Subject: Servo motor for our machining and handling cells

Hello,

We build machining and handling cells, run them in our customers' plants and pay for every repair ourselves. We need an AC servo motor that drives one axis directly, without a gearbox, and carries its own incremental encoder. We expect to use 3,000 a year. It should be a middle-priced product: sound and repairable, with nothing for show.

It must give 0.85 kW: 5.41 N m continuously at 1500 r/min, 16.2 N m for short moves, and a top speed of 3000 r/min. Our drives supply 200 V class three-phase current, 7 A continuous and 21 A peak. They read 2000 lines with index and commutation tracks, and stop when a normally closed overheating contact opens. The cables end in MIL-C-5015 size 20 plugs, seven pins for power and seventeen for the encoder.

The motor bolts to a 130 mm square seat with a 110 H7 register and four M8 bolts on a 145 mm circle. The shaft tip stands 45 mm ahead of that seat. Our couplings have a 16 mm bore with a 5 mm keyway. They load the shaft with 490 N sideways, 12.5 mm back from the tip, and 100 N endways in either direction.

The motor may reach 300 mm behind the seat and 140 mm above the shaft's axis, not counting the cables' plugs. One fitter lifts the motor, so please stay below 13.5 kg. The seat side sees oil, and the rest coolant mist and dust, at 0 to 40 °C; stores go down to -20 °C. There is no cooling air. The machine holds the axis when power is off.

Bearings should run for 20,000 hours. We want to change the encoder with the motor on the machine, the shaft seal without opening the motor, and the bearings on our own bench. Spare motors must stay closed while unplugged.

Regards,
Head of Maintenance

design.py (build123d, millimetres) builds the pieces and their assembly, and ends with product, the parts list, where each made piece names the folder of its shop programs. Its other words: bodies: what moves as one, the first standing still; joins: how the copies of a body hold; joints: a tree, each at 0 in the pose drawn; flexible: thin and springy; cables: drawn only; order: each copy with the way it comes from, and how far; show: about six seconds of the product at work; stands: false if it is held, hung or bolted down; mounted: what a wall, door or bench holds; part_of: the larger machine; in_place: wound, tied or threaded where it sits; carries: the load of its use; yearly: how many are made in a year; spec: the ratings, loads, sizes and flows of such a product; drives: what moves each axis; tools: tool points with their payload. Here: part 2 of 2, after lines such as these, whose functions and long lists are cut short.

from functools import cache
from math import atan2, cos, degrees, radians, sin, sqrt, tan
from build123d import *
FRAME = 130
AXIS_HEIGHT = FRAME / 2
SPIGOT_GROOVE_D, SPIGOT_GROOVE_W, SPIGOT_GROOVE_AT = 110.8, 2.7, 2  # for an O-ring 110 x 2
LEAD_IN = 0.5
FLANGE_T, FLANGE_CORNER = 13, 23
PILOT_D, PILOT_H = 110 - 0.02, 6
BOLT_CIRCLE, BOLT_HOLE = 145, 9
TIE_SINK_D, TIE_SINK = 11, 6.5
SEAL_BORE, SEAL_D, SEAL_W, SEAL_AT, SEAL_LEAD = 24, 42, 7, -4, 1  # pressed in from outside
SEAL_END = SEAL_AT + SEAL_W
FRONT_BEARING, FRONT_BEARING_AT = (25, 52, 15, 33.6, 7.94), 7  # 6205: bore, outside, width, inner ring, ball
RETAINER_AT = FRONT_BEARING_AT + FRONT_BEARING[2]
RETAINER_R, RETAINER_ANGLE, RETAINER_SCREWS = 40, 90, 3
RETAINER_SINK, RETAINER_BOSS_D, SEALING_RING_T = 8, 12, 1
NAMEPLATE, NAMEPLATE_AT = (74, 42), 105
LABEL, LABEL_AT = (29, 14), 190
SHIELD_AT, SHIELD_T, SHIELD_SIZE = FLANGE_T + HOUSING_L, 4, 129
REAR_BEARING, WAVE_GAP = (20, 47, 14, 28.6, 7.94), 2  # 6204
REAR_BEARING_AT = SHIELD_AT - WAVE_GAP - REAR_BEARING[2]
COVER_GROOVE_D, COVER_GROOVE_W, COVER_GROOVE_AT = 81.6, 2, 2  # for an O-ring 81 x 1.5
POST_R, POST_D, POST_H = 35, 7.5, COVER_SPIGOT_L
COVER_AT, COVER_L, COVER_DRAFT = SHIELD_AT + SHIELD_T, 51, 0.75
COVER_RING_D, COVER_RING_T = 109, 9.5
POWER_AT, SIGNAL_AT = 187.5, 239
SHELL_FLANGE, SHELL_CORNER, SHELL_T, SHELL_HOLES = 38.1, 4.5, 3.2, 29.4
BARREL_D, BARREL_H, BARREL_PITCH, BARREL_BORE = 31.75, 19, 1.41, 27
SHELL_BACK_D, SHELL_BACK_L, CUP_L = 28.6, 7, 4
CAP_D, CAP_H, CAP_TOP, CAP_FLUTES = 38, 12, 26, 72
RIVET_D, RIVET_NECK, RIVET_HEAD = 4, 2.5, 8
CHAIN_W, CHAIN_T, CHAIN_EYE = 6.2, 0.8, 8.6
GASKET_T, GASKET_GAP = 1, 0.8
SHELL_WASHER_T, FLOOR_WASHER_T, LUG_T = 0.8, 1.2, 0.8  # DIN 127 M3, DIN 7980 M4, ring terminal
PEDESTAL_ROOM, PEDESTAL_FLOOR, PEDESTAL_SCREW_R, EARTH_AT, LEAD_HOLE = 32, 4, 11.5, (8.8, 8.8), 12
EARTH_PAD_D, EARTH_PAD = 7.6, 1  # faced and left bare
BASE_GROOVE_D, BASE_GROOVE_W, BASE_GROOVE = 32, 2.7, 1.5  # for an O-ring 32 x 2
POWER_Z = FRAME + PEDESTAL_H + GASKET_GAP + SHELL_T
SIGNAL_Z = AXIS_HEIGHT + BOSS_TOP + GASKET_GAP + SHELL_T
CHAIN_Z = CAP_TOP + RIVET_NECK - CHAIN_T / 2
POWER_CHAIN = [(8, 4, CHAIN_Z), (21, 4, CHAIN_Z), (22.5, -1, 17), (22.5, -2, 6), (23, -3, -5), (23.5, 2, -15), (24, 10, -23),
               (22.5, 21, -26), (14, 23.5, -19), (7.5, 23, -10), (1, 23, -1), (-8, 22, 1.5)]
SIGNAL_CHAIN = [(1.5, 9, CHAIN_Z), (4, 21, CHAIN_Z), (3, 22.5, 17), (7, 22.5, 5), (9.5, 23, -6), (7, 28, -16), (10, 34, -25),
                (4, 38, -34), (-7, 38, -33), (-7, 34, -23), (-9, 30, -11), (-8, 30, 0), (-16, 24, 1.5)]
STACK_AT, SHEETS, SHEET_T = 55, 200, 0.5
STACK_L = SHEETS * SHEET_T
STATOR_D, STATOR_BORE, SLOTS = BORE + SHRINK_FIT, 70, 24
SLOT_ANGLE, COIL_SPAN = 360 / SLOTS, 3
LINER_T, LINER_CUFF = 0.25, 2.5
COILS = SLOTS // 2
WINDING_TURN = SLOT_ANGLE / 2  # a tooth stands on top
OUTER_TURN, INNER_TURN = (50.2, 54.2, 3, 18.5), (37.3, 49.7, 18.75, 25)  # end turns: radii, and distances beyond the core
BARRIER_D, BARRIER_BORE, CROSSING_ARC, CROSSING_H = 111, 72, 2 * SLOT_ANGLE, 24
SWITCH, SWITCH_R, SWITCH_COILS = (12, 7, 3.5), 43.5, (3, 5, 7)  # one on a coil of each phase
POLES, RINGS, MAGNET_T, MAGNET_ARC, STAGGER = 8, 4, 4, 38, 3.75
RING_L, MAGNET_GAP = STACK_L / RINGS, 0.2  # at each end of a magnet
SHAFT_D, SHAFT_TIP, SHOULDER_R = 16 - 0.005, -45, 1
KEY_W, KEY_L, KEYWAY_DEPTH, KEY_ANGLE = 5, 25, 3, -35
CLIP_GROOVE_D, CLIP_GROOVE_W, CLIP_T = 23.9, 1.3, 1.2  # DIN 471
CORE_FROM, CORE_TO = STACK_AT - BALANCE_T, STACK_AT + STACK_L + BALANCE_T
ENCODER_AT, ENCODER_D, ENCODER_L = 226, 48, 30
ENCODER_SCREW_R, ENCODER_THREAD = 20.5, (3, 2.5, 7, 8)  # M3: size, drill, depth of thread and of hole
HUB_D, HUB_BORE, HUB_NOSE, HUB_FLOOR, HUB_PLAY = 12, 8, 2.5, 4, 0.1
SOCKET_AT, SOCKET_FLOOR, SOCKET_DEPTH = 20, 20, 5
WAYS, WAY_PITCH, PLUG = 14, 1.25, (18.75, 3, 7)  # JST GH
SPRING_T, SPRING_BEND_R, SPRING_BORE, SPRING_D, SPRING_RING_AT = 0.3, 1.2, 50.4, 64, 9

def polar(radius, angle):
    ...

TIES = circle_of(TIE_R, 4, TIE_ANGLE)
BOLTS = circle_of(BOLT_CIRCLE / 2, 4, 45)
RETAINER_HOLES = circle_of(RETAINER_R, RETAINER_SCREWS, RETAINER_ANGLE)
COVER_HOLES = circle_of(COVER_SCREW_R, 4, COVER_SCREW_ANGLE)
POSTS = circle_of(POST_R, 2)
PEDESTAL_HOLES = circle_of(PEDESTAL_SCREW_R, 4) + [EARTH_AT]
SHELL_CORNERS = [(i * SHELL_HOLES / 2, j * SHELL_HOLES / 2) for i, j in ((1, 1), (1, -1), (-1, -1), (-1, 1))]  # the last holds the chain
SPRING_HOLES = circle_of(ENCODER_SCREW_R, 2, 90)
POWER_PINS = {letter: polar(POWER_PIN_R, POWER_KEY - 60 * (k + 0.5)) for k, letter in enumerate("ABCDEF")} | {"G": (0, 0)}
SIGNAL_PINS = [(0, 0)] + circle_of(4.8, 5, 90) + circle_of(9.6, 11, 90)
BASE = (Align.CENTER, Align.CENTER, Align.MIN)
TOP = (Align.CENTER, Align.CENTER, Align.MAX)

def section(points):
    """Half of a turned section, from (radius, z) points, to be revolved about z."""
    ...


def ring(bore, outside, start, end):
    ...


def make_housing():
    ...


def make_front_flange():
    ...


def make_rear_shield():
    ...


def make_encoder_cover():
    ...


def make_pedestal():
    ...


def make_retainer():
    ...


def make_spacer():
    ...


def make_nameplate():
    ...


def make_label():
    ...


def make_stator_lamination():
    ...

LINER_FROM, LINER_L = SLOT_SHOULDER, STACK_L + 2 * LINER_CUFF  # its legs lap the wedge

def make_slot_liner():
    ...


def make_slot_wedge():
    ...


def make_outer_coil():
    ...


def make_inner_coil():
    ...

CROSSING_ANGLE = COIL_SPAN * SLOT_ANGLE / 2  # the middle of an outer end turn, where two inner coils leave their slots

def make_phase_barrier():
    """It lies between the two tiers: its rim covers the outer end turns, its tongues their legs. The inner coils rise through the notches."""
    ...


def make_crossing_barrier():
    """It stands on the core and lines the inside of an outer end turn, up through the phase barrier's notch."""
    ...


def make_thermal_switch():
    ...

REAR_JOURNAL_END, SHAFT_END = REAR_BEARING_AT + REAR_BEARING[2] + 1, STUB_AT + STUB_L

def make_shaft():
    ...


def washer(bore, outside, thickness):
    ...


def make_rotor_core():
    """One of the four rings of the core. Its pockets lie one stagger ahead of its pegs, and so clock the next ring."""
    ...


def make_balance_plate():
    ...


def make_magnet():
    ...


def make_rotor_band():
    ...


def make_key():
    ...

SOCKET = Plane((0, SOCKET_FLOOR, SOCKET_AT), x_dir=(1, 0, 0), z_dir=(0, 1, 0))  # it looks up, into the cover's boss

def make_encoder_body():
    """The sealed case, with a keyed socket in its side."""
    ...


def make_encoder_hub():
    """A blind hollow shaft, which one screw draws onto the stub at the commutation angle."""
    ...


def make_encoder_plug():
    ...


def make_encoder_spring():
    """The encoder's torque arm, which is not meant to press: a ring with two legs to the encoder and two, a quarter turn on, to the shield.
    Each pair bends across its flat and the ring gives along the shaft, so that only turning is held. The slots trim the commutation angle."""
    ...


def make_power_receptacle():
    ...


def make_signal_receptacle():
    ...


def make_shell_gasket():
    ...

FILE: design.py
def make_cap():
    rim, neck = CAP_TOP - CAP_H, CAP_TOP + RIVET_NECK
    with BuildPart() as cap:
        with BuildSketch(Plane.XY.offset(rim)):
            Polygon(*[polar(CAP_D / 2 - depth, 360 * (k + step) / CAP_FLUTES) for k in range(CAP_FLUTES) for step, depth in ((0, 0), (0.3, 0), (0.65, 0.6))], align=None)
        extrude(amount=CAP_H)
        revolve(section([(BARREL_D / 2, rim), (CAP_D / 2 - 0.7, rim), (CAP_D / 2 + 0.1, rim + 0.8), (CAP_D / 2 + 0.1, CAP_TOP - 1.1), (CAP_D / 2 - 1, CAP_TOP),
                         (0, CAP_TOP), (0, BARREL_H), (BARREL_D / 2, BARREL_H)]), Axis.Z, mode=Mode.INTERSECT)
        with BuildSketch(Plane.XZ):  # the rivet on which the chain swivels
            with BuildLine():
                Polyline((0, neck + 2.2), (0, CAP_TOP), (RIVET_HEAD / 2 - 1, CAP_TOP), (RIVET_HEAD / 2 - 1, neck - CHAIN_T), (RIVET_D / 2, neck - CHAIN_T),
                         (RIVET_D / 2, neck), (RIVET_HEAD / 2, neck))
                TangentArc((0, neck + 2.2), (RIVET_HEAD / 2, neck), tangent=(1, 0))
            make_face()
        revolve(axis=Axis.Z)
    return cap.part


def chain_link(length):
    """A sash chain's link along x: an eye, a neck, and the fold that takes the next eye."""
    with BuildPart() as link:
        with BuildSketch():
            with Locations((CHAIN_EYE / 2 - 0.7, 0)):
                Rectangle(length - CHAIN_EYE / 2 + 0.7, 1.8, align=(Align.MIN, Align.CENTER))
                SlotOverall(CHAIN_EYE, CHAIN_W)
                SlotOverall(CHAIN_EYE - 2.8, CHAIN_W - 2.8, mode=Mode.SUBTRACT)
        extrude(amount=CHAIN_T / 2, both=True)
        with Locations((length, 0, 0)):
            Cylinder(1.2, 2, rotation=(90, 0, 0))
    return link.part


def eyelet(length, hole):
    with BuildPart() as tab:
        with BuildSketch():
            Circle(hole / 2 + 1.4)
            Rectangle(length, 2.6, align=(Align.MIN, Align.CENTER))
            Circle(hole / 2, mode=Mode.SUBTRACT)
        extrude(amount=CHAIN_T / 2, both=True)
        with Locations((length, 0, 0)):
            Cylinder(1.2, 2.8, rotation=(90, 0, 0))
    return tab.part


def chain(joints):
    """A sash chain as it hangs from the cap's rivet to the screw at the last corner of the receptacle."""
    joints = [Vector(p) for p in joints]
    with BuildPart() as whole:
        for start, end, hole in ((Vector(0, 0, CHAIN_Z), joints[0], RIVET_D + 0.2), (Vector(*SHELL_CORNERS[-1], CHAIN_T / 2), joints[-1], 3.2)):
            way = Vector(end.X - start.X, end.Y - start.Y)
            add(Plane(start, x_dir=way, z_dir=(0, 0, 1)) * eyelet(way.length, hole))
        for start, end in zip(joints, joints[1:]):
            way = (end - start).normalized()
            out = Vector(start.X + end.X, start.Y + end.Y).normalized() + Vector(0, 0, 0.3) if way.Z else Vector(0, 0, 1)
            add(Plane(start, x_dir=way, z_dir=out - way * out.dot(way)) * chain_link((end - start).length))
    return whole.part


def make_power_chain():
    return chain(POWER_CHAIN)


def make_signal_chain():
    return chain(SIGNAL_CHAIN)


def make_lead_grommet():
    with BuildPart() as grommet:
        revolve(section([(4, 1.5), (7.5, 1.5), (7.5, 0), (LEAD_HOLE / 2 + 0.2, 0), (LEAD_HOLE / 2 + 0.2, -14), (4, -14)]), Axis.Z)
    return grommet.part


LUG_REACH, LUG_ANGLE = 5.5, -35


def make_earth_lug():
    with BuildPart() as lug:
        with BuildSketch():
            Circle(3.8)
            Rectangle(LUG_REACH, 3, align=(Align.MIN, Align.CENTER))
            Circle(4.3 / 2, mode=Mode.SUBTRACT)
        extrude(amount=LUG_T)
        with Locations((LUG_REACH, 0)):
            Cylinder(1.6, 5, align=BASE)
    return lug.part


# ---------------------------------------------------------------- standard parts

def inner_ring(bearing):
    bore, outside, width, land, ball = bearing
    with BuildPart() as inner:
        Cylinder(land / 2, width, align=BASE)
        Hole(bore / 2)
        chamfer(inner.edges().filter_by(GeomType.CIRCLE).group_by(SortBy.RADIUS)[0], 0.3)
        with Locations((0, 0, width / 2)):
            Torus((bore + outside) / 4, ball / 2 + 0.02, mode=Mode.SUBTRACT)
    return inner.part


def outer_ring(bearing):
    """The outer ring with both seals."""
    bore, outside, width, land, ball = bearing
    lip, shoulder, seal = land / 2 + 0.25, (bore + outside) / 4 + ball / 4, width / 12
    with BuildPart() as outer:
        Cylinder(outside / 2, width, align=BASE)
        chamfer(outer.edges().filter_by(GeomType.CIRCLE), 0.3)
        Hole(lip)
        revolve(ring(2 * lip, 2 * shoulder, seal, width - seal), Axis.Z, mode=Mode.SUBTRACT)
        with Locations((0, 0, width / 2)):
            Torus((bore + outside) / 4, ball / 2)
    return outer.part


def make_lip_seal():
    """Its closed back lies at z = 0; the lip and its garter spring face the oil."""
    lip, case = SEAL_BORE / 2, SEAL_D / 2 + 0.1  # DIN 3760 makes the case 0.2 over its seat
    with BuildPart() as seal:
        revolve(section([(lip + 0.6, 0), (case - LEAD_IN, 0), (case, LEAD_IN), (case, SEAL_W), (case - 1.6, SEAL_W), (case - 1.6, 1.6), (lip + 2.4, 1.6), (lip + 2.4, 5.5),
                         (lip + 0.8, 5.5), (lip - 0.2, 4.5), (lip + 0.6, 2.5)]), Axis.Z)
        with Locations((0, 0, 4.2)):
            Torus(lip + 2.7, 0.9)
    return seal.part


def make_circlip():
    with BuildPart() as clip:
        with BuildSketch():
            with Locations((-0.5, 0)):
                Circle(CLIP_GROOVE_D / 2 + 2.5)
            lugs = [polar(CLIP_GROOVE_D / 2 + 2.2, a) for a in (-14, 14)]
            with Locations(lugs):
                Circle(2.3)
                Circle(1, mode=Mode.SUBTRACT)
            Circle(CLIP_GROOVE_D / 2, mode=Mode.SUBTRACT)
            Rectangle(CLIP_GROOVE_D, 2.6, align=(Align.MIN, Align.CENTER), mode=Mode.SUBTRACT)
        extrude(amount=CLIP_T)
    return clip.part


WAVE_T, WAVES, WAVE_PRESS = 0.46, 4, 0.2


def make_wave_washer():
    swing = (WAVE_GAP - WAVE_T) / 2 + WAVE_PRESS
    halves = [[Edge.make_spline([(*polar(radius, a), swing * cos(radians(WAVES * a))) for a in range(start, start + 181, 9)]) for radius in (19.5, 23.25)] for start in (0, 180)]
    with BuildPart() as wave:
        for edges in halves:
            add(Solid.extrude(Face.make_surface_from_curves(*edges), (0, 0, WAVE_T)))
    return wave.part


def o_ring(bore, cord):
    with BuildPart() as seal:
        Torus((bore + cord) / 2, cord / 2)
    return seal.part


def cap_screw(size, length, head, key):
    """ISO 4762."""
    with BuildPart() as screw:
        Cylinder(head / 2, size, align=BASE)
        chamfer(screw.edges().sort_by(Axis.Z)[-1], size / 12)
        Cylinder(size / 2, length, align=TOP)
        chamfer(screw.edges().sort_by(Axis.Z)[0], size / 10)
        with BuildSketch(Plane.XY.offset(size)):
            RegularPolygon(key / 2, 6, major_radius=False)
        extrude(amount=-0.55 * size, mode=Mode.SUBTRACT)
    return screw.part


def pan_screw(size, length, head, height):
    """ISO 7045."""
    with BuildPart() as screw:
        Cylinder(head / 2, height, align=BASE)
        fillet(screw.edges().sort_by(Axis.Z)[-1], 0.6 * height)
        Cylinder(size / 2, length, align=TOP)
        with Locations((0, 0, height)), PolarLocations(0, 2, 0, 180):
            Box(size, size / 4, 0.6 * height, align=TOP, mode=Mode.SUBTRACT)
    return screw.part


def countersunk_screw(size, length, key):
    """ISO 10642."""
    with BuildPart() as screw:
        revolve(section([(0, 0), (1.12 * size, 0), (size / 2, -0.62 * size), (size / 2, -length), (0, -length)]), Axis.Z)
        with BuildSketch():
            RegularPolygon(key / 2, 6, major_radius=False)
        extrude(amount=-0.5 * size, mode=Mode.SUBTRACT)
    return screw.part


# ---------------------------------------------------------------- assembly

def at(station, x=0, y=0, turn=0):
    """The place of a piece that lies about the shaft."""
    return Plane((station, 0, AXIS_HEIGHT), x_dir=(0, 1, 0), z_dir=(1, 0, 0)).location * Rot(0, 0, turn) * Pos(x, y)


def spot(station, radius, angle):
    y, z = polar(radius, angle)
    return [station, y, AXIS_HEIGHT + z]


FLIP = Rot(180, 0, 0)
CONNECTORS = [Pos(POWER_AT, 0, POWER_Z), Pos(SIGNAL_AT, 0, SIGNAL_Z)]
FLOOR = Pos(POWER_AT, 0, FRAME + PEDESTAL_FLOOR)
EARTH = FLOOR * Pos(*EARTH_AT, EARTH_PAD) * Rot(0, 0, LUG_ANGLE)
SQUEEZE = (GASKET_T - GASKET_GAP) / 2
COIL_ANGLE = 2 * SLOT_ANGLE
END_TURNS_AT = STACK_AT + STACK_L
SWITCH_AT = END_TURNS_AT + INNER_TURN[3]
SWITCH_ANGLES = [WINDING_TURN + k * COIL_ANGLE + CROSSING_ANGLE for k in SWITCH_COILS]
SHEET_STATIONS = [STACK_AT + k * SHEET_T for k in range(SHEETS)]


if __name__ == "__main__":
    stator_sheet, rotor_core, balance_plate, magnet = make_stator_lamination(), make_rotor_core(), make_balance_plate(), make_magnet()
    liner, wedge, outer_coil, inner_coil = make_slot_liner(), make_slot_wedge(), make_outer_coil(), make_inner_coil()
    barrier, crossing_barrier, thermal_switch = make_phase_barrier(), make_crossing_barrier(), make_thermal_switch()
    cap, shell_gasket, spigot_ring = make_cap(), make_shell_gasket(), o_ring(110, 2)
    front_screw, rear_screw, retainer_screw, m4_screw = cap_screw(6, 20, 10, 5), cap_screw(6, 16, 10, 5), cap_screw(4, 25, 7, 3), cap_screw(4, 12, 7, 3)
    shell_screw, spring_screw = pan_screw(3, 10, 5.6, 2.4), pan_screw(3, 6, 5.6, 2.4)
    cover_screw, shell_washer, floor_washer = countersunk_screw(3, 16, 2), washer(3.1, 6.2, SHELL_WASHER_T), washer(4.1, 7, FLOOR_WASHER_T)
    sealing_ring = washer(4.2, 7.9, SEALING_RING_T)
    assembly = Compound(children=[
        at(FLANGE_T) * make_housing(),  # Housing-1
        at(0) * make_front_flange(),  # Front flange-1
        at(SHIELD_AT) * make_rear_shield(),  # Rear shield-1
        at(COVER_AT) * make_encoder_cover(),  # Encoder cover-1
        Pos(POWER_AT, 0, FRAME) * make_pedestal(),  # Pedestal-1
        Pos(POWER_AT, 0, FRAME + BASE_GROOVE / 2) * o_ring(BASE_GROOVE_D, 2),  # Pedestal ring-1
        at(FLANGE_T, *BOLTS[0]) * make_spacer(),  # Mounting spacer-1
        Pos(NAMEPLATE_AT, 0, FRAME) * make_nameplate(),  # Nameplate-1
        Location((LABEL_AT, -FRAME / 2, AXIS_HEIGHT), (90, 0, 0)) * make_label(),  # Label-1
        *[at(x, turn=WINDING_TURN) * stator_sheet for x in SHEET_STATIONS],  # Stator lamination
        *[at(STACK_AT - LINER_CUFF, turn=WINDING_TURN + k * SLOT_ANGLE) * liner for k in range(SLOTS)],  # Slot liner
        *[at(STACK_AT - LINER_CUFF, turn=WINDING_TURN + k * SLOT_ANGLE) * wedge for k in range(SLOTS)],  # Slot wedge
        *[at(STACK_AT, turn=WINDING_TURN + k * COIL_ANGLE) * outer_coil for k in range(0, COILS, 2)],  # Outer coil
        *[at(STACK_AT, turn=WINDING_TURN + k * COIL_ANGLE) * inner_coil for k in range(1, COILS, 2)],  # Inner coil
        *[at(x, turn=WINDING_TURN) * barrier for x in (STACK_AT - INNER_TURN[2], END_TURNS_AT + OUTER_TURN[3])],  # Phase barrier
        *[at(x, turn=WINDING_TURN + k * COIL_ANGLE + CROSSING_ANGLE) * crossing_barrier for x in (STACK_AT - CROSSING_H / 2, END_TURNS_AT + CROSSING_H / 2) for k in range(0, COILS, 2)],  # Crossing barrier
        *[at(SWITCH_AT, SWITCH_R, turn=angle) * thermal_switch for angle in SWITCH_ANGLES],  # Thermal switch
        at(0, turn=KEY_ANGLE) * make_shaft(),  # Shaft-1
        at(SHAFT_TIP, SHAFT_D / 2 - KEYWAY_DEPTH, turn=KEY_ANGLE) * make_key(),  # Key-1
        *[at(STACK_AT + row * RING_L, turn=row * STAGGER) * rotor_core for row in range(RINGS)],  # Rotor core
        *[at(x) * balance_plate for x in (CORE_FROM, STACK_AT + STACK_L)],  # Balance plate
        *[at(STACK_AT + row * RING_L + MAGNET_GAP, turn=360 * k / POLES + row * STAGGER) * magnet for row in range(RINGS) for k in range(POLES)],  # Magnet
        at(STACK_AT) * make_rotor_band(),  # Rotor band-1
        at(FRONT_BEARING_AT) * inner_ring(FRONT_BEARING),  # Front bearing inner-1
        at(FRONT_BEARING_AT) * outer_ring(FRONT_BEARING),  # Front bearing outer-1
        at(REAR_BEARING_AT) * inner_ring(REAR_BEARING),  # Rear bearing inner-1
        at(REAR_BEARING_AT) * outer_ring(REAR_BEARING),  # Rear bearing outer-1
        at(FRONT_BEARING_AT - CLIP_T) * make_circlip(),  # Circlip-1
        at(RETAINER_AT) * make_retainer(),  # Bearing retainer-1
        at(SHIELD_AT - (WAVE_GAP + WAVE_T) / 2) * make_wave_washer(),  # Wave washer-1
        at(SEAL_END) * FLIP * make_lip_seal(),  # Lip seal-1
        at(FLANGE_T + SPIGOT_GROOVE_AT + SPIGOT_GROOVE_W / 2) * spigot_ring,  # Spigot ring-1
        at(SHIELD_AT - SPIGOT_GROOVE_AT - SPIGOT_GROOVE_W / 2) * spigot_ring,  # Spigot ring-2
        at(COVER_AT + COVER_GROOVE_AT + COVER_GROOVE_W / 2) * o_ring(81, 1.5),  # Cover ring-1
        at(ENCODER_AT) * make_encoder_body(),  # Encoder body-1
        at(ENCODER_AT) * make_encoder_hub(),  # Encoder hub-1
        at(SHAFT_END + HUB_FLOOR) * m4_screw,  # Encoder screw-1
        at(ENCODER_AT) * make_encoder_spring(),  # Encoder spring-1
        at(ENCODER_AT) * SOCKET.location * make_encoder_plug(),  # Encoder plug-1
        CONNECTORS[0] * make_power_receptacle(),  # Power receptacle-1
        CONNECTORS[1] * make_signal_receptacle(),  # Signal receptacle-1
        *[place * Pos(0, 0, -SHELL_T - GASKET_GAP - SQUEEZE) * shell_gasket for place in CONNECTORS],  # Receptacle gasket
        *[place * cap for place in CONNECTORS],  # Cap
        CONNECTORS[0] * make_power_chain(),  # Power cap chain-1
        CONNECTORS[1] * make_signal_chain(),  # Signal cap chain-1
        FLOOR * make_lead_grommet(),  # Lead grommet-1
        EARTH * make_earth_lug(),  # Earth lug-1
        EARTH * Pos(0, 0, LUG_T) * floor_washer,  # Earth washer-1
        EARTH * Pos(0, 0, LUG_T + FLOOR_WASHER_T) * m4_screw,  # Earth screw-1
        *[FLOOR * Pos(x, y) * floor_washer for x, y in PEDESTAL_HOLES[:4]],  # Pedestal washer
        *[FLOOR * Pos(x, y, FLOOR_WASHER_T) * m4_screw for x, y in PEDESTAL_HOLES[:4]],  # Pedestal screw
        *[place * Pos(x, y) * shell_washer for place in CONNECTORS for x, y in SHELL_CORNERS[:3]],  # Receptacle washer
        *[place * Pos(x, y, SHELL_WASHER_T) * shell_screw for place in CONNECTORS for x, y in SHELL_CORNERS],  # Receptacle screw
        *[at(TIE_SINK, x, y) * FLIP * front_screw for x, y in TIES],  # Front screw
        *[at(COVER_AT, x, y) * rear_screw for x, y in TIES],  # Rear screw
        *[at(RETAINER_SINK - PILOT_H, x, y) * FLIP * sealing_ring for x, y in RETAINER_HOLES],  # Sealing ring
        *[at(RETAINER_SINK - PILOT_H - SEALING_RING_T, x, y) * FLIP * retainer_screw for x, y in RETAINER_HOLES],  # Retainer screw
        *[at(COVER_AT + COVER_RING_T - 0.04, x, y) * cover_screw for x, y in COVER_HOLES],  # Cover screw
        *[at(ENCODER_AT - SPRING_T, x, y) * FLIP * spring_screw for x, y in SPRING_HOLES],  # Spring screw
        *[at(COVER_AT + POST_H + SPRING_T, x, y) * spring_screw for x, y in POSTS],  # Spring screw
    ])


def copies(name, count, first=1):
    return [f"{name}-{k}" for k in range(first, first + count)]


def each(names, way, travel):
    """One step of the order for each copy."""
    return [{"put": [name], "from": way, "travel": travel} for name in names]


def put(names, way, travel):
    return {"put": names, "from": way, "travel": travel}


def wire(d, finish, points):
    """A lead through points of the frame, each with the way that it runs there."""
    points = [Vector(*p) for p in points]
    ways = [(points[min(k + 1, len(points) - 1)] - points[max(k - 1, 0)]).normalized() for k in range(len(points))]
    return {"d": d, "finish": finish, "through": [["frame", list(p), list(w)] for p, w in zip(points, ways)]}


def coil_end(k, side):
    """Station, radius and angle at which coil k begins (side -1) or ends (side 1)."""
    turn = INNER_TURN if k % 2 else OUTER_TURN
    return END_TURNS_AT + turn[3], (turn[0] + turn[1]) / 2, WINDING_TURN + k * COIL_ANGLE + COIL_SPAN * SLOT_ANGLE / 2 + side * 16


def link(first, second, radius, tier):
    """Enamelled wire in a glass sleeve, laced onto the rear end turns from one coil's end to another's. Links that cross lie in different tiers."""
    station = SWITCH_AT + 3.6 + 2 * tier
    between = [(0.08, 0.15, 1.3), (0.27, 0.7, 0), (0.5, 1, 0)]  # share of the angle, share of the way to radius, and how far below the tier

    def half(end, other):
        return [spot(*end), spot(max(end[0] + 1.5, station - 5), *end[1:]),
                *[spot(station - below, end[1] + (radius - end[1]) * inward, end[2] + (other[2] - end[2]) * share) for share, inward, below in between]]

    return wire(1.5, "copper", half(first, second) + half(second, first)[-2::-1])


def cup(place, pin, below=0):
    """The mouth of a receptacle's solder cup."""
    return list(place.position + Vector(*pin, -SHELL_T - SHELL_BACK_L - CUP_L - below))


LOOP_OUT, LOOP_BACK, LANE_AT, LANE_PITCH = 49.5, 34.5, 198, 2.4
PHASE_LOOP, SWITCH_LOOP = -20, 275  # the angles at which the leads turn back


def lead(d, colour, start, lane, turn, pin, seat):
    """From the points of start round a loop behind the end turns, and up through the grommet at the angle seat to its pin.
    The loop lets the receptacle be lifted for soldering; it is drawn back and laced before the shield goes on."""
    station, way, middle = LANE_AT + lane * LANE_PITCH, (1 if turn > 90 else -1), (LOOP_OUT + LOOP_BACK) / 2
    first = degrees(atan2(start[-1][2] - AXIS_HEIGHT, start[-1][1])) % 360
    out = [spot(station, LOOP_OUT, a) for a in range(turn, round(first) + way * 10, -way * 15)][::-1]
    bend = [spot(station, middle + dr, turn + way * degrees(along / middle)) for a in (45, 90, 135) for dr, along in [polar(LOOP_OUT - middle, a)]]
    back = [spot(station, LOOP_BACK, a) for a in range(turn, 90 + way * 24, -way * 15)]
    x, y = polar(2.5, seat)
    rising = [(station - 0.3, y - way * 4.5, FRAME - 29), (station - 2, y - way, FRAME - 24 + lane / 2), (POWER_AT + x + 3, y, FRAME - 18 + lane)]
    through = [(POWER_AT + x, y, FRAME + z) for z in (-10, -2, 5.5)]
    return wire(d, colour, [*start, *out, *bend, *back, *rising, *through, cup(CONNECTORS[0], pin, 1.5), cup(CONNECTORS[0], pin)])


def phase_lead(lane, pin, seat, colour):
    station, radius, angle = coil_end(lane - 1, 1)
    rear = LANE_AT + lane * LANE_PITCH
    start = [spot(station, radius, angle), spot(rear - 12, radius, angle), spot(rear - 3.5, (2 * radius + LOOP_OUT) / 3, angle - 4)]
    return lead(2.2, colour, start, lane, PHASE_LOOP, pin, seat)


SWITCH_LEAD_D, SWITCH_LEAD_R = 1.5, 54.5


def switch_tail(angle, side):
    """A switch's lead leaves it outward and turns to the rear, clear of the links."""
    end, middle = SWITCH_R + SWITCH[0] / 2, SWITCH_AT + SWITCH[2] / 2
    radius = SWITCH_LEAD_R - end
    return [at(middle + radius + dx, end + dr, 1.5 * side, angle).position for a in (180, 150, 120, 90) for dx, dr in [polar(radius, a)]]


def switch_link(first, second):
    over = [spot(SWITCH_AT + rear, SWITCH_LEAD_R, a) for rear, a in ((12, first + 3.5), (14, first + 9), (14, first + 22), (14, second - 22), (14, second - 9), (12, second - 3.5))]
    return wire(SWITCH_LEAD_D, "blue rubber", [*switch_tail(first, 1), *over, *switch_tail(second, -1)[::-1]])


def switch_lead(angle, side, lane, pin, seat):
    rear = LANE_AT + lane * LANE_PITCH
    start = [*switch_tail(angle, side), spot(rear - 6, SWITCH_LEAD_R - 0.5, angle + 1.6 * side), spot(rear - 1.5, LOOP_OUT + 3, angle + 1.6 * side + 4)]
    return lead(SWITCH_LEAD_D, "blue rubber", start, lane, SWITCH_LOOP, pin, seat)


def lacing(radius, angle, lanes, d):
    """A turn of glass cord round the leads of a loop."""
    first, last, cord = LANE_AT, LANE_AT + (lanes - 1) * LANE_PITCH, 0.4
    turn = [spot((last if dx > 0 else first) + dx, radius + dr, angle) for a in range(15, 376, 30) for dx, dr in [polar((d + cord) / 2, a)]]
    return wire(cord, "white plastic", turn)


def earth_lead():
    """One turn round the pedestal's room lets the receptacle be lifted for soldering."""
    turn = [(11.8, 7.2, 10.5), (6, 10.8, 13.3), (-2, 12, 13), (-9.5, 7.5, 11.5), (-11.8, -1, 10), (-8, -9.3, 8.5), (-0.5, -11, 7), (4.5, -6.5, 8)]
    return wire(2.2, "green rubber", [(EARTH * Pos(LUG_REACH, 0, 5)).position, *[FLOOR.position + Vector(p) for p in turn], cup(CONNECTORS[0], POWER_PINS["D"])])


def signal_wire(k):
    """The harness lies in a fold under the receptacle, which lifts 45 mm for a finger to reach the plug's latch."""
    y, z, station = (k - (WAYS - 1) / 2) * WAY_PITCH, AXIS_HEIGHT + SOCKET_FLOOR + PLUG[2], ENCODER_AT + SOCKET_AT
    pin, radius = sorted(SIGNAL_PINS[-WAYS:], key=lambda p: p[1])[k], 2.7
    bends = [(station + radius, 1, (180, 135, 90)), (station + 13, 1 + 2 * radius, range(-90, 91, 45)),
             (SIGNAL_AT - 9.5, 1 + 4 * radius, range(270, 89, -45)), (SIGNAL_AT + 0.6 * pin[0] - radius, 1 + 6 * radius, (-90, -45, 0))]
    fold = [(x + dx, y, z + height + dz) for x, height, angles in bends for a in angles for dx, dz in [polar(radius, a)]]
    return wire(0.8, "grey plastic", [(station, y, z), *fold, Vector(fold[-1]) + (0, 0, 1), cup(CONNECTORS[1], pin, 1.5), cup(CONNECTORS[1], pin)])


def made(folder, material, finish, **more):
    return {"folder": folder, "material": material, "finish": finish, **more}


def shell_thread(male):
    return [{"male": male, "d": BARREL_D, "pitch": BARREL_PITCH, "from": [0, 0, CAP_TOP - CAP_H], "to": [0, 0, BARREL_H]}]


BLACK, OLIVE, DARK_OLIVE = "#1c1b1e paint", "#6b6238 paint", "#3f3a26 paint"
FRONT, REAR, UP, DOWN, NEAR = [-1, 0, 0], [1, 0, 0], [0, 0, 1], [0, 0, -1], [0, -1, 0]
KEY_WAY = [0, *polar(1, KEY_ANGLE)]
STATOR_SHEETS, ROTOR_CORES, MAGNETS = copies("Stator lamination", SHEETS), copies("Rotor core", RINGS), copies("Magnet", POLES * RINGS)
LINERS, WEDGES, CROSSINGS = copies("Slot liner", SLOTS), copies("Slot wedge", SLOTS), copies("Crossing barrier", COILS)
SWITCHES = copies("Thermal switch", len(SWITCH_COILS))
OUTER_COILS, INNER_COILS = copies("Outer coil", COILS // 2), copies("Inner coil", COILS // 2)
WINDING_WIRE = "enamelled copper wire, grade 2, class 200, 15 turns of 3 x 0.85 mm, 7 A, wound in place"
ENCODER = "hollow-shaft incremental encoder, 48 mm, bore 8, sealed and calibrated, 2000 lines with index and 8-pole tracks, RS-422, 5 V 0.25 A"

product = {
    "name": "AC servo motor, 0.85 kW, 130 mm flange",
    "yearly": 3000,
    "part_of": "robot or machine-tool axis",
    "stands": False,
    "mounted": ["Front flange-1"],
    "pieces": {
        "Housing": made("housing", "aluminium 6063-T6", BLACK),
        "Front flange": made("front_flange", "aluminium A356", BLACK),  # its machined faces are masked and stay bright
        "Rear shield": made("rear_shield", "aluminium A380", BLACK),
        "Encoder cover": made("encoder_cover", "aluminium A380", BLACK),
        "Pedestal": made("pedestal", "aluminium A380", BLACK),
        "Mounting spacer": made("mounting_spacer", "free-cutting steel 11SMnPb30", "blackened steel"),
        "Nameplate": made("nameplate", "PET", "#f0eee6 plastic"),
        "Label": made("label", "PET", "#d9b48c plastic"),
        "Stator lamination": made("stator_lamination", "electrical steel M400-50A", "steel"),
        # The insulation is of class F, 155 C: these four are polyester film faced with aramid paper on both sides (NMN)
        "Slot liner": made("slot_liner", "PET", "#efe6c8 plastic"),
        "Slot wedge": made("slot_wedge", "PET", "#efe6c8 plastic"),
        "Phase barrier": made("phase_barrier", "PET", "#efe6c8 plastic"),
        "Crossing barrier": made("crossing_barrier", "PET", "#efe6c8 plastic"),
        "Shaft": made("shaft", "steel C45", "steel"),
        "Rotor core": made("rotor_core", "sintered steel", "steel"),
        "Balance plate": made("balance_plate", "aluminium 5052-H32", "aluminium"),
        "Bearing retainer": made("bearing_retainer", "structural steel S355", "zinc steel"),
        "Encoder spring": made("encoder_spring", "stainless spring steel 301", "stainless steel", flexible=True),
        # Only wire and tape are bought; the maker winds the coils and the band
        "Outer coil": {"bought": WINDING_WIRE + ", outer tier", "material": "copper", "finish": "copper", "grams": 92},
        "Inner coil": {"bought": WINDING_WIRE + ", inner tier", "material": "copper", "finish": "copper", "grams": 93},
        "Thermal switch": {"bought": "winding thermal switch 120 C, normally closed, 250 V 2.5 A, cap and sleeved leads with reinforced insulation for 4 kV", "finish": "white plastic", "grams": 2},
        "Magnet": {"bought": "NdFeB N35SH arc magnet R34 x R30 x 24.6, 38 degrees, supplied unmagnetised", "material": "steel", "finish": "nickel", "grams": 16},
        "Rotor band": {"bought": "resin-glass banding tape 0.3 mm, wound in place", "finish": "#c9b36a plastic", "grams": 12},
        "Key": {"bought": "parallel key DIN 6885 5 x 5 x 25, one end round", "material": "steel", "finish": "steel", "grams": 5},
        "Front bearing inner": {"bought": "BEARING 6205"},
        "Front bearing outer": {"bought": "BEARING 6205"},
        "Rear bearing inner": {"bought": "BEARING 6204"},
        "Rear bearing outer": {"bought": "BEARING 6204"},
        "Circlip": {"bought": "circlip DIN 471 25 x 1.2", "material": "spring steel", "finish": "blackened steel", "grams": 2, "flexible": True},
        "Wave washer": {"bought": "wave spring washer 46.5 x 39 x 0.46 for a 6204 bearing, four waves, 3.8 free, 130 N at 2.0", "material": "spring steel", "finish": "blackened steel", "grams": 2, "flexible": True},
        "Lip seal": {"bought": "radial shaft seal DIN 3760 A 24 x 42 x 7", "material": "rubber NBR", "finish": "black rubber", "grams": 9},
        "Spigot ring": {"bought": "ORING 110x2"},
        "Cover ring": {"bought": "ORING 81x1.5"},
        "Pedestal ring": {"bought": "ORING 32x2"},
        "Sealing ring": {"bought": "copper sealing washer DIN 7603 A 4 x 8 x 1", "material": "copper", "finish": "copper", "grams": 0.3},
        "Encoder body": {"bought": ENCODER, "material": "aluminium", "finish": "black plastic", "grams": 85,
                         "threads": [{"male": False, "d": 3, "pitch": 0.5, "from": [x, y, 0], "to": [x, y, ENCODER_THREAD[2]]} for x, y in SPRING_HOLES]},
        "Encoder hub": {"bought": ENCODER, "material": "stainless steel", "finish": "stainless steel", "grams": 25},
        "Encoder plug": {"bought": "keyed latching plug JST GHR-14V-S, 14 ways, 1 A", "material": "PBT", "finish": "white plastic", "grams": 0.4},
        "Power receptacle": {"bought": "connector receptacle MS3102A20-15P, 7 pins, 500 V 23 A", "material": "aluminium", "finish": OLIVE, "grams": 36, "threads": shell_thread(True)},
        "Signal receptacle": {"bought": "connector receptacle MS3102A20-29P, 17 pins, 13 A", "material": "aluminium", "finish": OLIVE, "grams": 34, "threads": shell_thread(True)},
        "Receptacle gasket": {"bought": "flange gasket for a size 20 receptacle, 1 mm", "material": "rubber NBR", "finish": "black rubber", "grams": 1},
        "Cap": {"bought": "protective cap MS25043-20", "material": "aluminium", "finish": OLIVE, "grams": 20, "threads": shell_thread(False)},
        "Power cap chain": {"bought": "sash chain, 11 links and two eyelets", "material": "stainless steel", "finish": DARK_OLIVE, "grams": 4},
        "Signal cap chain": {"bought": "sash chain, 12 links and two eyelets", "material": "stainless steel", "finish": DARK_OLIVE, "grams": 4},
        "Lead grommet": {"bought": "sleeve grommet 8 x 12 x 14", "material": "rubber NBR", "finish": "black rubber", "grams": 1.3},
        "Earth lug": {"bought": "ring terminal M4 for 1.5 mm2, upright barrel", "material": "copper", "finish": "tin", "grams": 0.6},
        "Earth washer": {"bought": "spring washer DIN 7980 M4", "material": "spring steel", "finish": "zinc steel", "grams": 0.2},
        "Pedestal washer": {"bought": "spring washer DIN 7980 M4", "material": "spring steel", "finish": "zinc steel", "grams": 0.2},
        "Receptacle washer": {"bought": "spring washer DIN 127 M3", "material": "spring steel", "finish": "brass", "grams": 0.1},
        # Each screw that has no spring washer is set with medium thread locker
        "Earth screw": {"bought": "ISO4762 M4x12"},
        "Pedestal screw": {"bought": "ISO4762 M4x12"},
        "Receptacle screw": {"bought": "ISO7045 M3x10", "finish": "brass"},
        "Front screw": {"bought": "ISO4762 M6x20", "finish": "blackened steel"},
        "Rear screw": {"bought": "ISO4762 M6x16", "finish": BLACK},
        "Retainer screw": {"bought": "ISO4762 M4x25", "finish": "blackened steel"},
        "Cover screw": {"bought": "ISO10642 M3x16", "finish": BLACK},
        "Spring screw": {"bought": "ISO7045 M3x6"},
        "Encoder screw": {"bought": "ISO4762 M4x12"},
    },
    "bodies": {
        "frame": ["Housing-1"],
        "rotor": ["Shaft-1", "Key-1", *ROTOR_CORES, *copies("Balance plate", 2), *MAGNETS, "Rotor band-1", "Front bearing inner-1", "Rear bearing inner-1", "Circlip-1",
                  "Encoder hub-1", "Encoder screw-1"],
    },

    "joins": [
        *[[*pair, "weld"] for pair in zip(STATOR_SHEETS, STATOR_SHEETS[1:])],  # six TIG seams without filler, along the grooves
        *[[sheet, "Housing-1", "press"] for sheet in STATOR_SHEETS],  # shrunk in
        *[[piece, "Shaft-1", "press"] for piece in ROTOR_CORES + copies("Balance plate", 2)],
        *[[piece, STATOR_SHEETS[SHEETS // 2], "glue"] for piece in LINERS],
        *[[(INNER_COILS if k % 2 else OUTER_COILS)[k // 2], strips[(2 * k + side) % SLOTS], "glue"] for k in range(COILS) for side in (0, COIL_SPAN) for strips in (LINERS, WEDGES)],
        *[[piece, OUTER_COILS[k % (COILS // 2)], "glue"] for k, piece in enumerate(CROSSINGS)],
        *[[piece, OUTER_COILS[0], "glue"] for piece in copies("Phase barrier", 2)],
        *[[piece, INNER_COILS[k // 2], "glue"] for piece, k in zip(SWITCHES, SWITCH_COILS)],  # laced down before varnishing
        *[[piece, ROTOR_CORES[k // POLES], "glue"] for k, piece in enumerate(MAGNETS)],
        *[["Rotor band-1", piece, "glue"] for piece in MAGNETS[::POLES]],
        ["Key-1", "Shaft-1", "press"],
        ["Front bearing inner-1", "Shaft-1", "press"],
        ["Rear bearing inner-1", "Shaft-1", "press"],
        ["Circlip-1", "Shaft-1", "snap"],
        ["Lip seal-1", "Front flange-1", "press"],
        ["Encoder plug-1", "Encoder body-1", "snap"],
        ["Lead grommet-1", "Housing-1", "press"],
        ["Power cap chain-1", "Cap-1", "linked"],
        ["Signal cap chain-1", "Cap-2", "linked"],
        ["Nameplate-1", "Housing-1", "glue"],
        ["Label-1", "Housing-1", "glue"],
        ["Mounting spacer-1", "Front flange-1", "glue"],  # only stuck on until a mounting bolt clamps it
    ],
    "joints": [{"name": "shaft", "type": "hinge", "on": "frame", "moves": "rotor", "at": [FRONT_BEARING_AT, 0, AXIS_HEIGHT], "axis": FRONT}],
    "drives": [{"joint": "shaft", "by": ["Inner coil-1", "Magnet-1"], "rated": 5.41, "peak": 16.2, "speed": 18000, "brake": False}],
    "tools": [{"on": "Shaft-1", "at": [SHAFT_TIP + KEY_L / 2, 0, AXIS_HEIGHT], "payload_kg": 50}],  # the shaft's radial rating of 490 N
    "carries": [{"on": ["Shaft-1"], "newtons": 490}],
    # Supply rails, both from the servo drive, which has a cabinet of its own and holds the fuses, the current limit and the stop circuit:
    #   3 x 200 V, 7 A rated and 21 A peak: power receptacle A, B, C, by 1.5 mm2 leads to phases U, V, W; D to the earth screw, which is tapped into the housing.
    #   5 V, 0.25 A: signal receptacle, by two of fourteen wires to the encoder's plug.
    # Twelve wires take the A, B, Z, U, V and W pairs from the encoder's line drivers to the drive's feedback input.
    # Three thermal switches, one on each phase, lie in series between pins E and F of the power receptacle and go to an isolated 24 V input of the drive,
    # which stops when one opens; they share nothing with the encoder's circuit. The drive's own I2t limit ends peak current after seconds. There is no brake and no fan.
    "cables": [
        phase_lead(0, POWER_PINS["A"], 153, "red rubber"), phase_lead(1, POWER_PINS["B"], 81, "white rubber"), phase_lead(2, POWER_PINS["C"], 9, "black rubber"),
        *[link(coil_end(k - 3, 1), coil_end(k, -1), 39, 1 + k % 2) for k in range(-7, 2)],  # four coils in series for each phase
        link(coil_end(2, -1), coil_end(3, -1), 49, 0), link(coil_end(3, -1), coil_end(4, -1), 40, 1),  # the star point
        earth_lead(),
        switch_lead(SWITCH_ANGLES[0], -1, 1, POWER_PINS["E"], 297), switch_lead(SWITCH_ANGLES[-1], 1, 0, POWER_PINS["F"], 225),
        *[switch_link(*pair) for pair in zip(SWITCH_ANGLES, SWITCH_ANGLES[1:])],
        *[lacing(radius, PHASE_LOOP + along, 3, 2.2) for radius, along in ((LOOP_OUT, 0), (LOOP_BACK, 15), (LOOP_BACK, 60))],
        *[lacing(radius, SWITCH_LOOP - along, 2, SWITCH_LEAD_D) for radius, along in ((LOOP_OUT, 0), (LOOP_BACK, 45), (LOOP_BACK, 135))],
        *[signal_wire(k) for k in range(WAYS)],
    ],
    "order": [
        {"put": ["Housing-1"]},
        {"group": "stator", "steps": [
            # The sheets come off the die in line, go onto an expanding mandrel with a bar in one slot, and are pressed to length and welded into one pack.
            {"group": "pack", "steps": [{"put": STATOR_SHEETS[:1]}, *each(STATOR_SHEETS[1:], REAR, 5)]},
            {"put": ["@pack"]},
            put(LINERS, REAR, LINER_L + 5),
            # The coils are wound on a former; the inserter draws each tier in through the slots' mouths with its wedges behind it, and the end turns are pressed
            # to shape afterwards. The wedges are listed first
            put(WEDGES, REAR, LINER_L + 5),
            {"put": OUTER_COILS, "in_place": "wound"},
            put(["Phase barrier-1"], FRONT, 10),
            put(["Phase barrier-2"], REAR, 10),
            put(CROSSINGS[:COILS // 2], FRONT, 30),
            put(CROSSINGS[COILS // 2:], REAR, 30),
            {"put": INNER_COILS, "in_place": "wound"},
            put(SWITCHES, REAR, 10),
        ]},
        put(["@stator"], FRONT, 180),  # into the hot housing, up to its shoulder, with the leads toward their hole
        {"group": "pedestal", "steps": [{"put": ["Pedestal-1"]}, put(["Pedestal ring-1"], DOWN, 10)]},
        put(["@pedestal"], UP, 15),
        *[put(names, UP, 45) for names in (copies("Pedestal washer", 4), copies("Pedestal screw", 4))],
        *each(["Lead grommet-1", "Earth lug-1", "Earth washer-1", "Earth screw-1", "Receptacle gasket-1", "Power receptacle-1"], UP, 45),
        *[put(names, UP, 35) for names in (copies("Receptacle washer", 3), copies("Receptacle screw", 4))],
        {"group": "rotor", "steps": [
            {"put": ["Shaft-1"]},
            put(["Balance plate-1"], REAR, 195),
            {"group": "core", "steps": [{"put": ROTOR_CORES[:1]}, *each(ROTOR_CORES[1:], REAR, 5)]},
            put(["@core"], REAR, 195),  # warmed to 200 C, in one stroke
            *[put([piece], [0, *polar(1, 360 * k / POLES + k // POLES * STAGGER + MAGNET_ARC / 2)], 15) for k, piece in enumerate(MAGNETS)],
            put(["Balance plate-2"], REAR, 95),
            {"put": ["Rotor band-1"], "in_place": "wound"},  # once it is cured, one pulse magnetises the eight poles, and the rotor is balanced
            put(["Bearing retainer-1"], FRONT, 80),
            put(["Front bearing inner-1", "Front bearing outer-1"], FRONT, 75),
            put(["Circlip-1"], FRONT, 60),
            put(["Rear bearing inner-1", "Rear bearing outer-1"], REAR, 50),
            {"group": "flange", "steps": [{"put": ["Front flange-1"]}, put(["Spigot ring-1"], REAR, 15)]},
            put(["@flange"], FRONT, 75),
            put(copies("Sealing ring", RETAINER_SCREWS), FRONT, 15),
            put(copies("Retainer screw", RETAINER_SCREWS), FRONT, 40),
        ]},
        put(["@rotor"], FRONT, 240),
        put(copies("Front screw", 4), FRONT, 35),
        {"group": "shield", "steps": [{"put": ["Rear shield-1"]}, put(["Spigot ring-2"], FRONT, 20), put(["Cover ring-1"], REAR, 15),
                                      put(["Wave washer-1"], FRONT, 25)]},
        put(["@shield"], REAR, 55),
        put(copies("Rear screw", 4), REAR, 30),
        put(["Lip seal-1"], FRONT, 55),  # greased, back first, over a cone sleeve that covers keyway and shoulder
        {"group": "encoder", "steps": [{"put": ["Encoder body-1", "Encoder hub-1"]}, put(["Encoder spring-1"], FRONT, 15), put(copies("Spring screw", 2), FRONT, 15)]},
        put(["@encoder"], REAR, 30),
        put(copies("Spring screw", 2, 3), REAR, 45),
        put(["Encoder screw-1"], REAR, 30),  # tightened while direct current holds the rotor at the commutation angle
        put(["Encoder cover-1"], REAR, 50),
        put(copies("Cover screw", 4), REAR, 65),
        *each(["Receptacle gasket-2", "Encoder plug-1", "Signal receptacle-1"], UP, 55),  # plug and receptacle come wired as one harness
        *[put(names, UP, 35) for names in (copies("Receptacle washer", 3, 4), copies("Receptacle screw", 4, 5))],
        put(copies("Cap", 2), UP, 35),
        # Each chain comes riveted to its cap, and its other eyelet goes under a receptacle screw as that is fitted
        {"put": ["Power cap chain-1", "Signal cap chain-1"], "in_place": "threaded"},
        put(["Key-1"], KEY_WAY, 15),
        put(["Nameplate-1"], UP, 10),
        put(["Label-1"], NEAR, 10),
        put(["Mounting spacer-1"], [0, 1, 1], 25),
    ],
    "show": [
        *[{"move": {"shaft": angle}, "seconds": 0.6} for angle in (90, 180, 270)],
        {"move": {"shaft": -90}, "seconds": 1.2},
        {"move": {"shaft": 1800}, "seconds": 3, "steady": True},
    ],
    "spec": {
        "grams": 11500,
        "size": [COVER_AT + COVER_L - SHAFT_TIP, FRAME, None],
        "volts": 200, "watts": 850,
        "mates": [["Front flange-1", f"PCD {BOLT_CIRCLE}"]],
        "loads": [{"on": "Shaft-1", "newtons": 490, "way": [0, 0, -1], "at": [SHAFT_TIP + KEY_L / 2, 0, AXIS_HEIGHT]}, {"joint": "shaft", "newton_metres": 16.2}],
    },
}
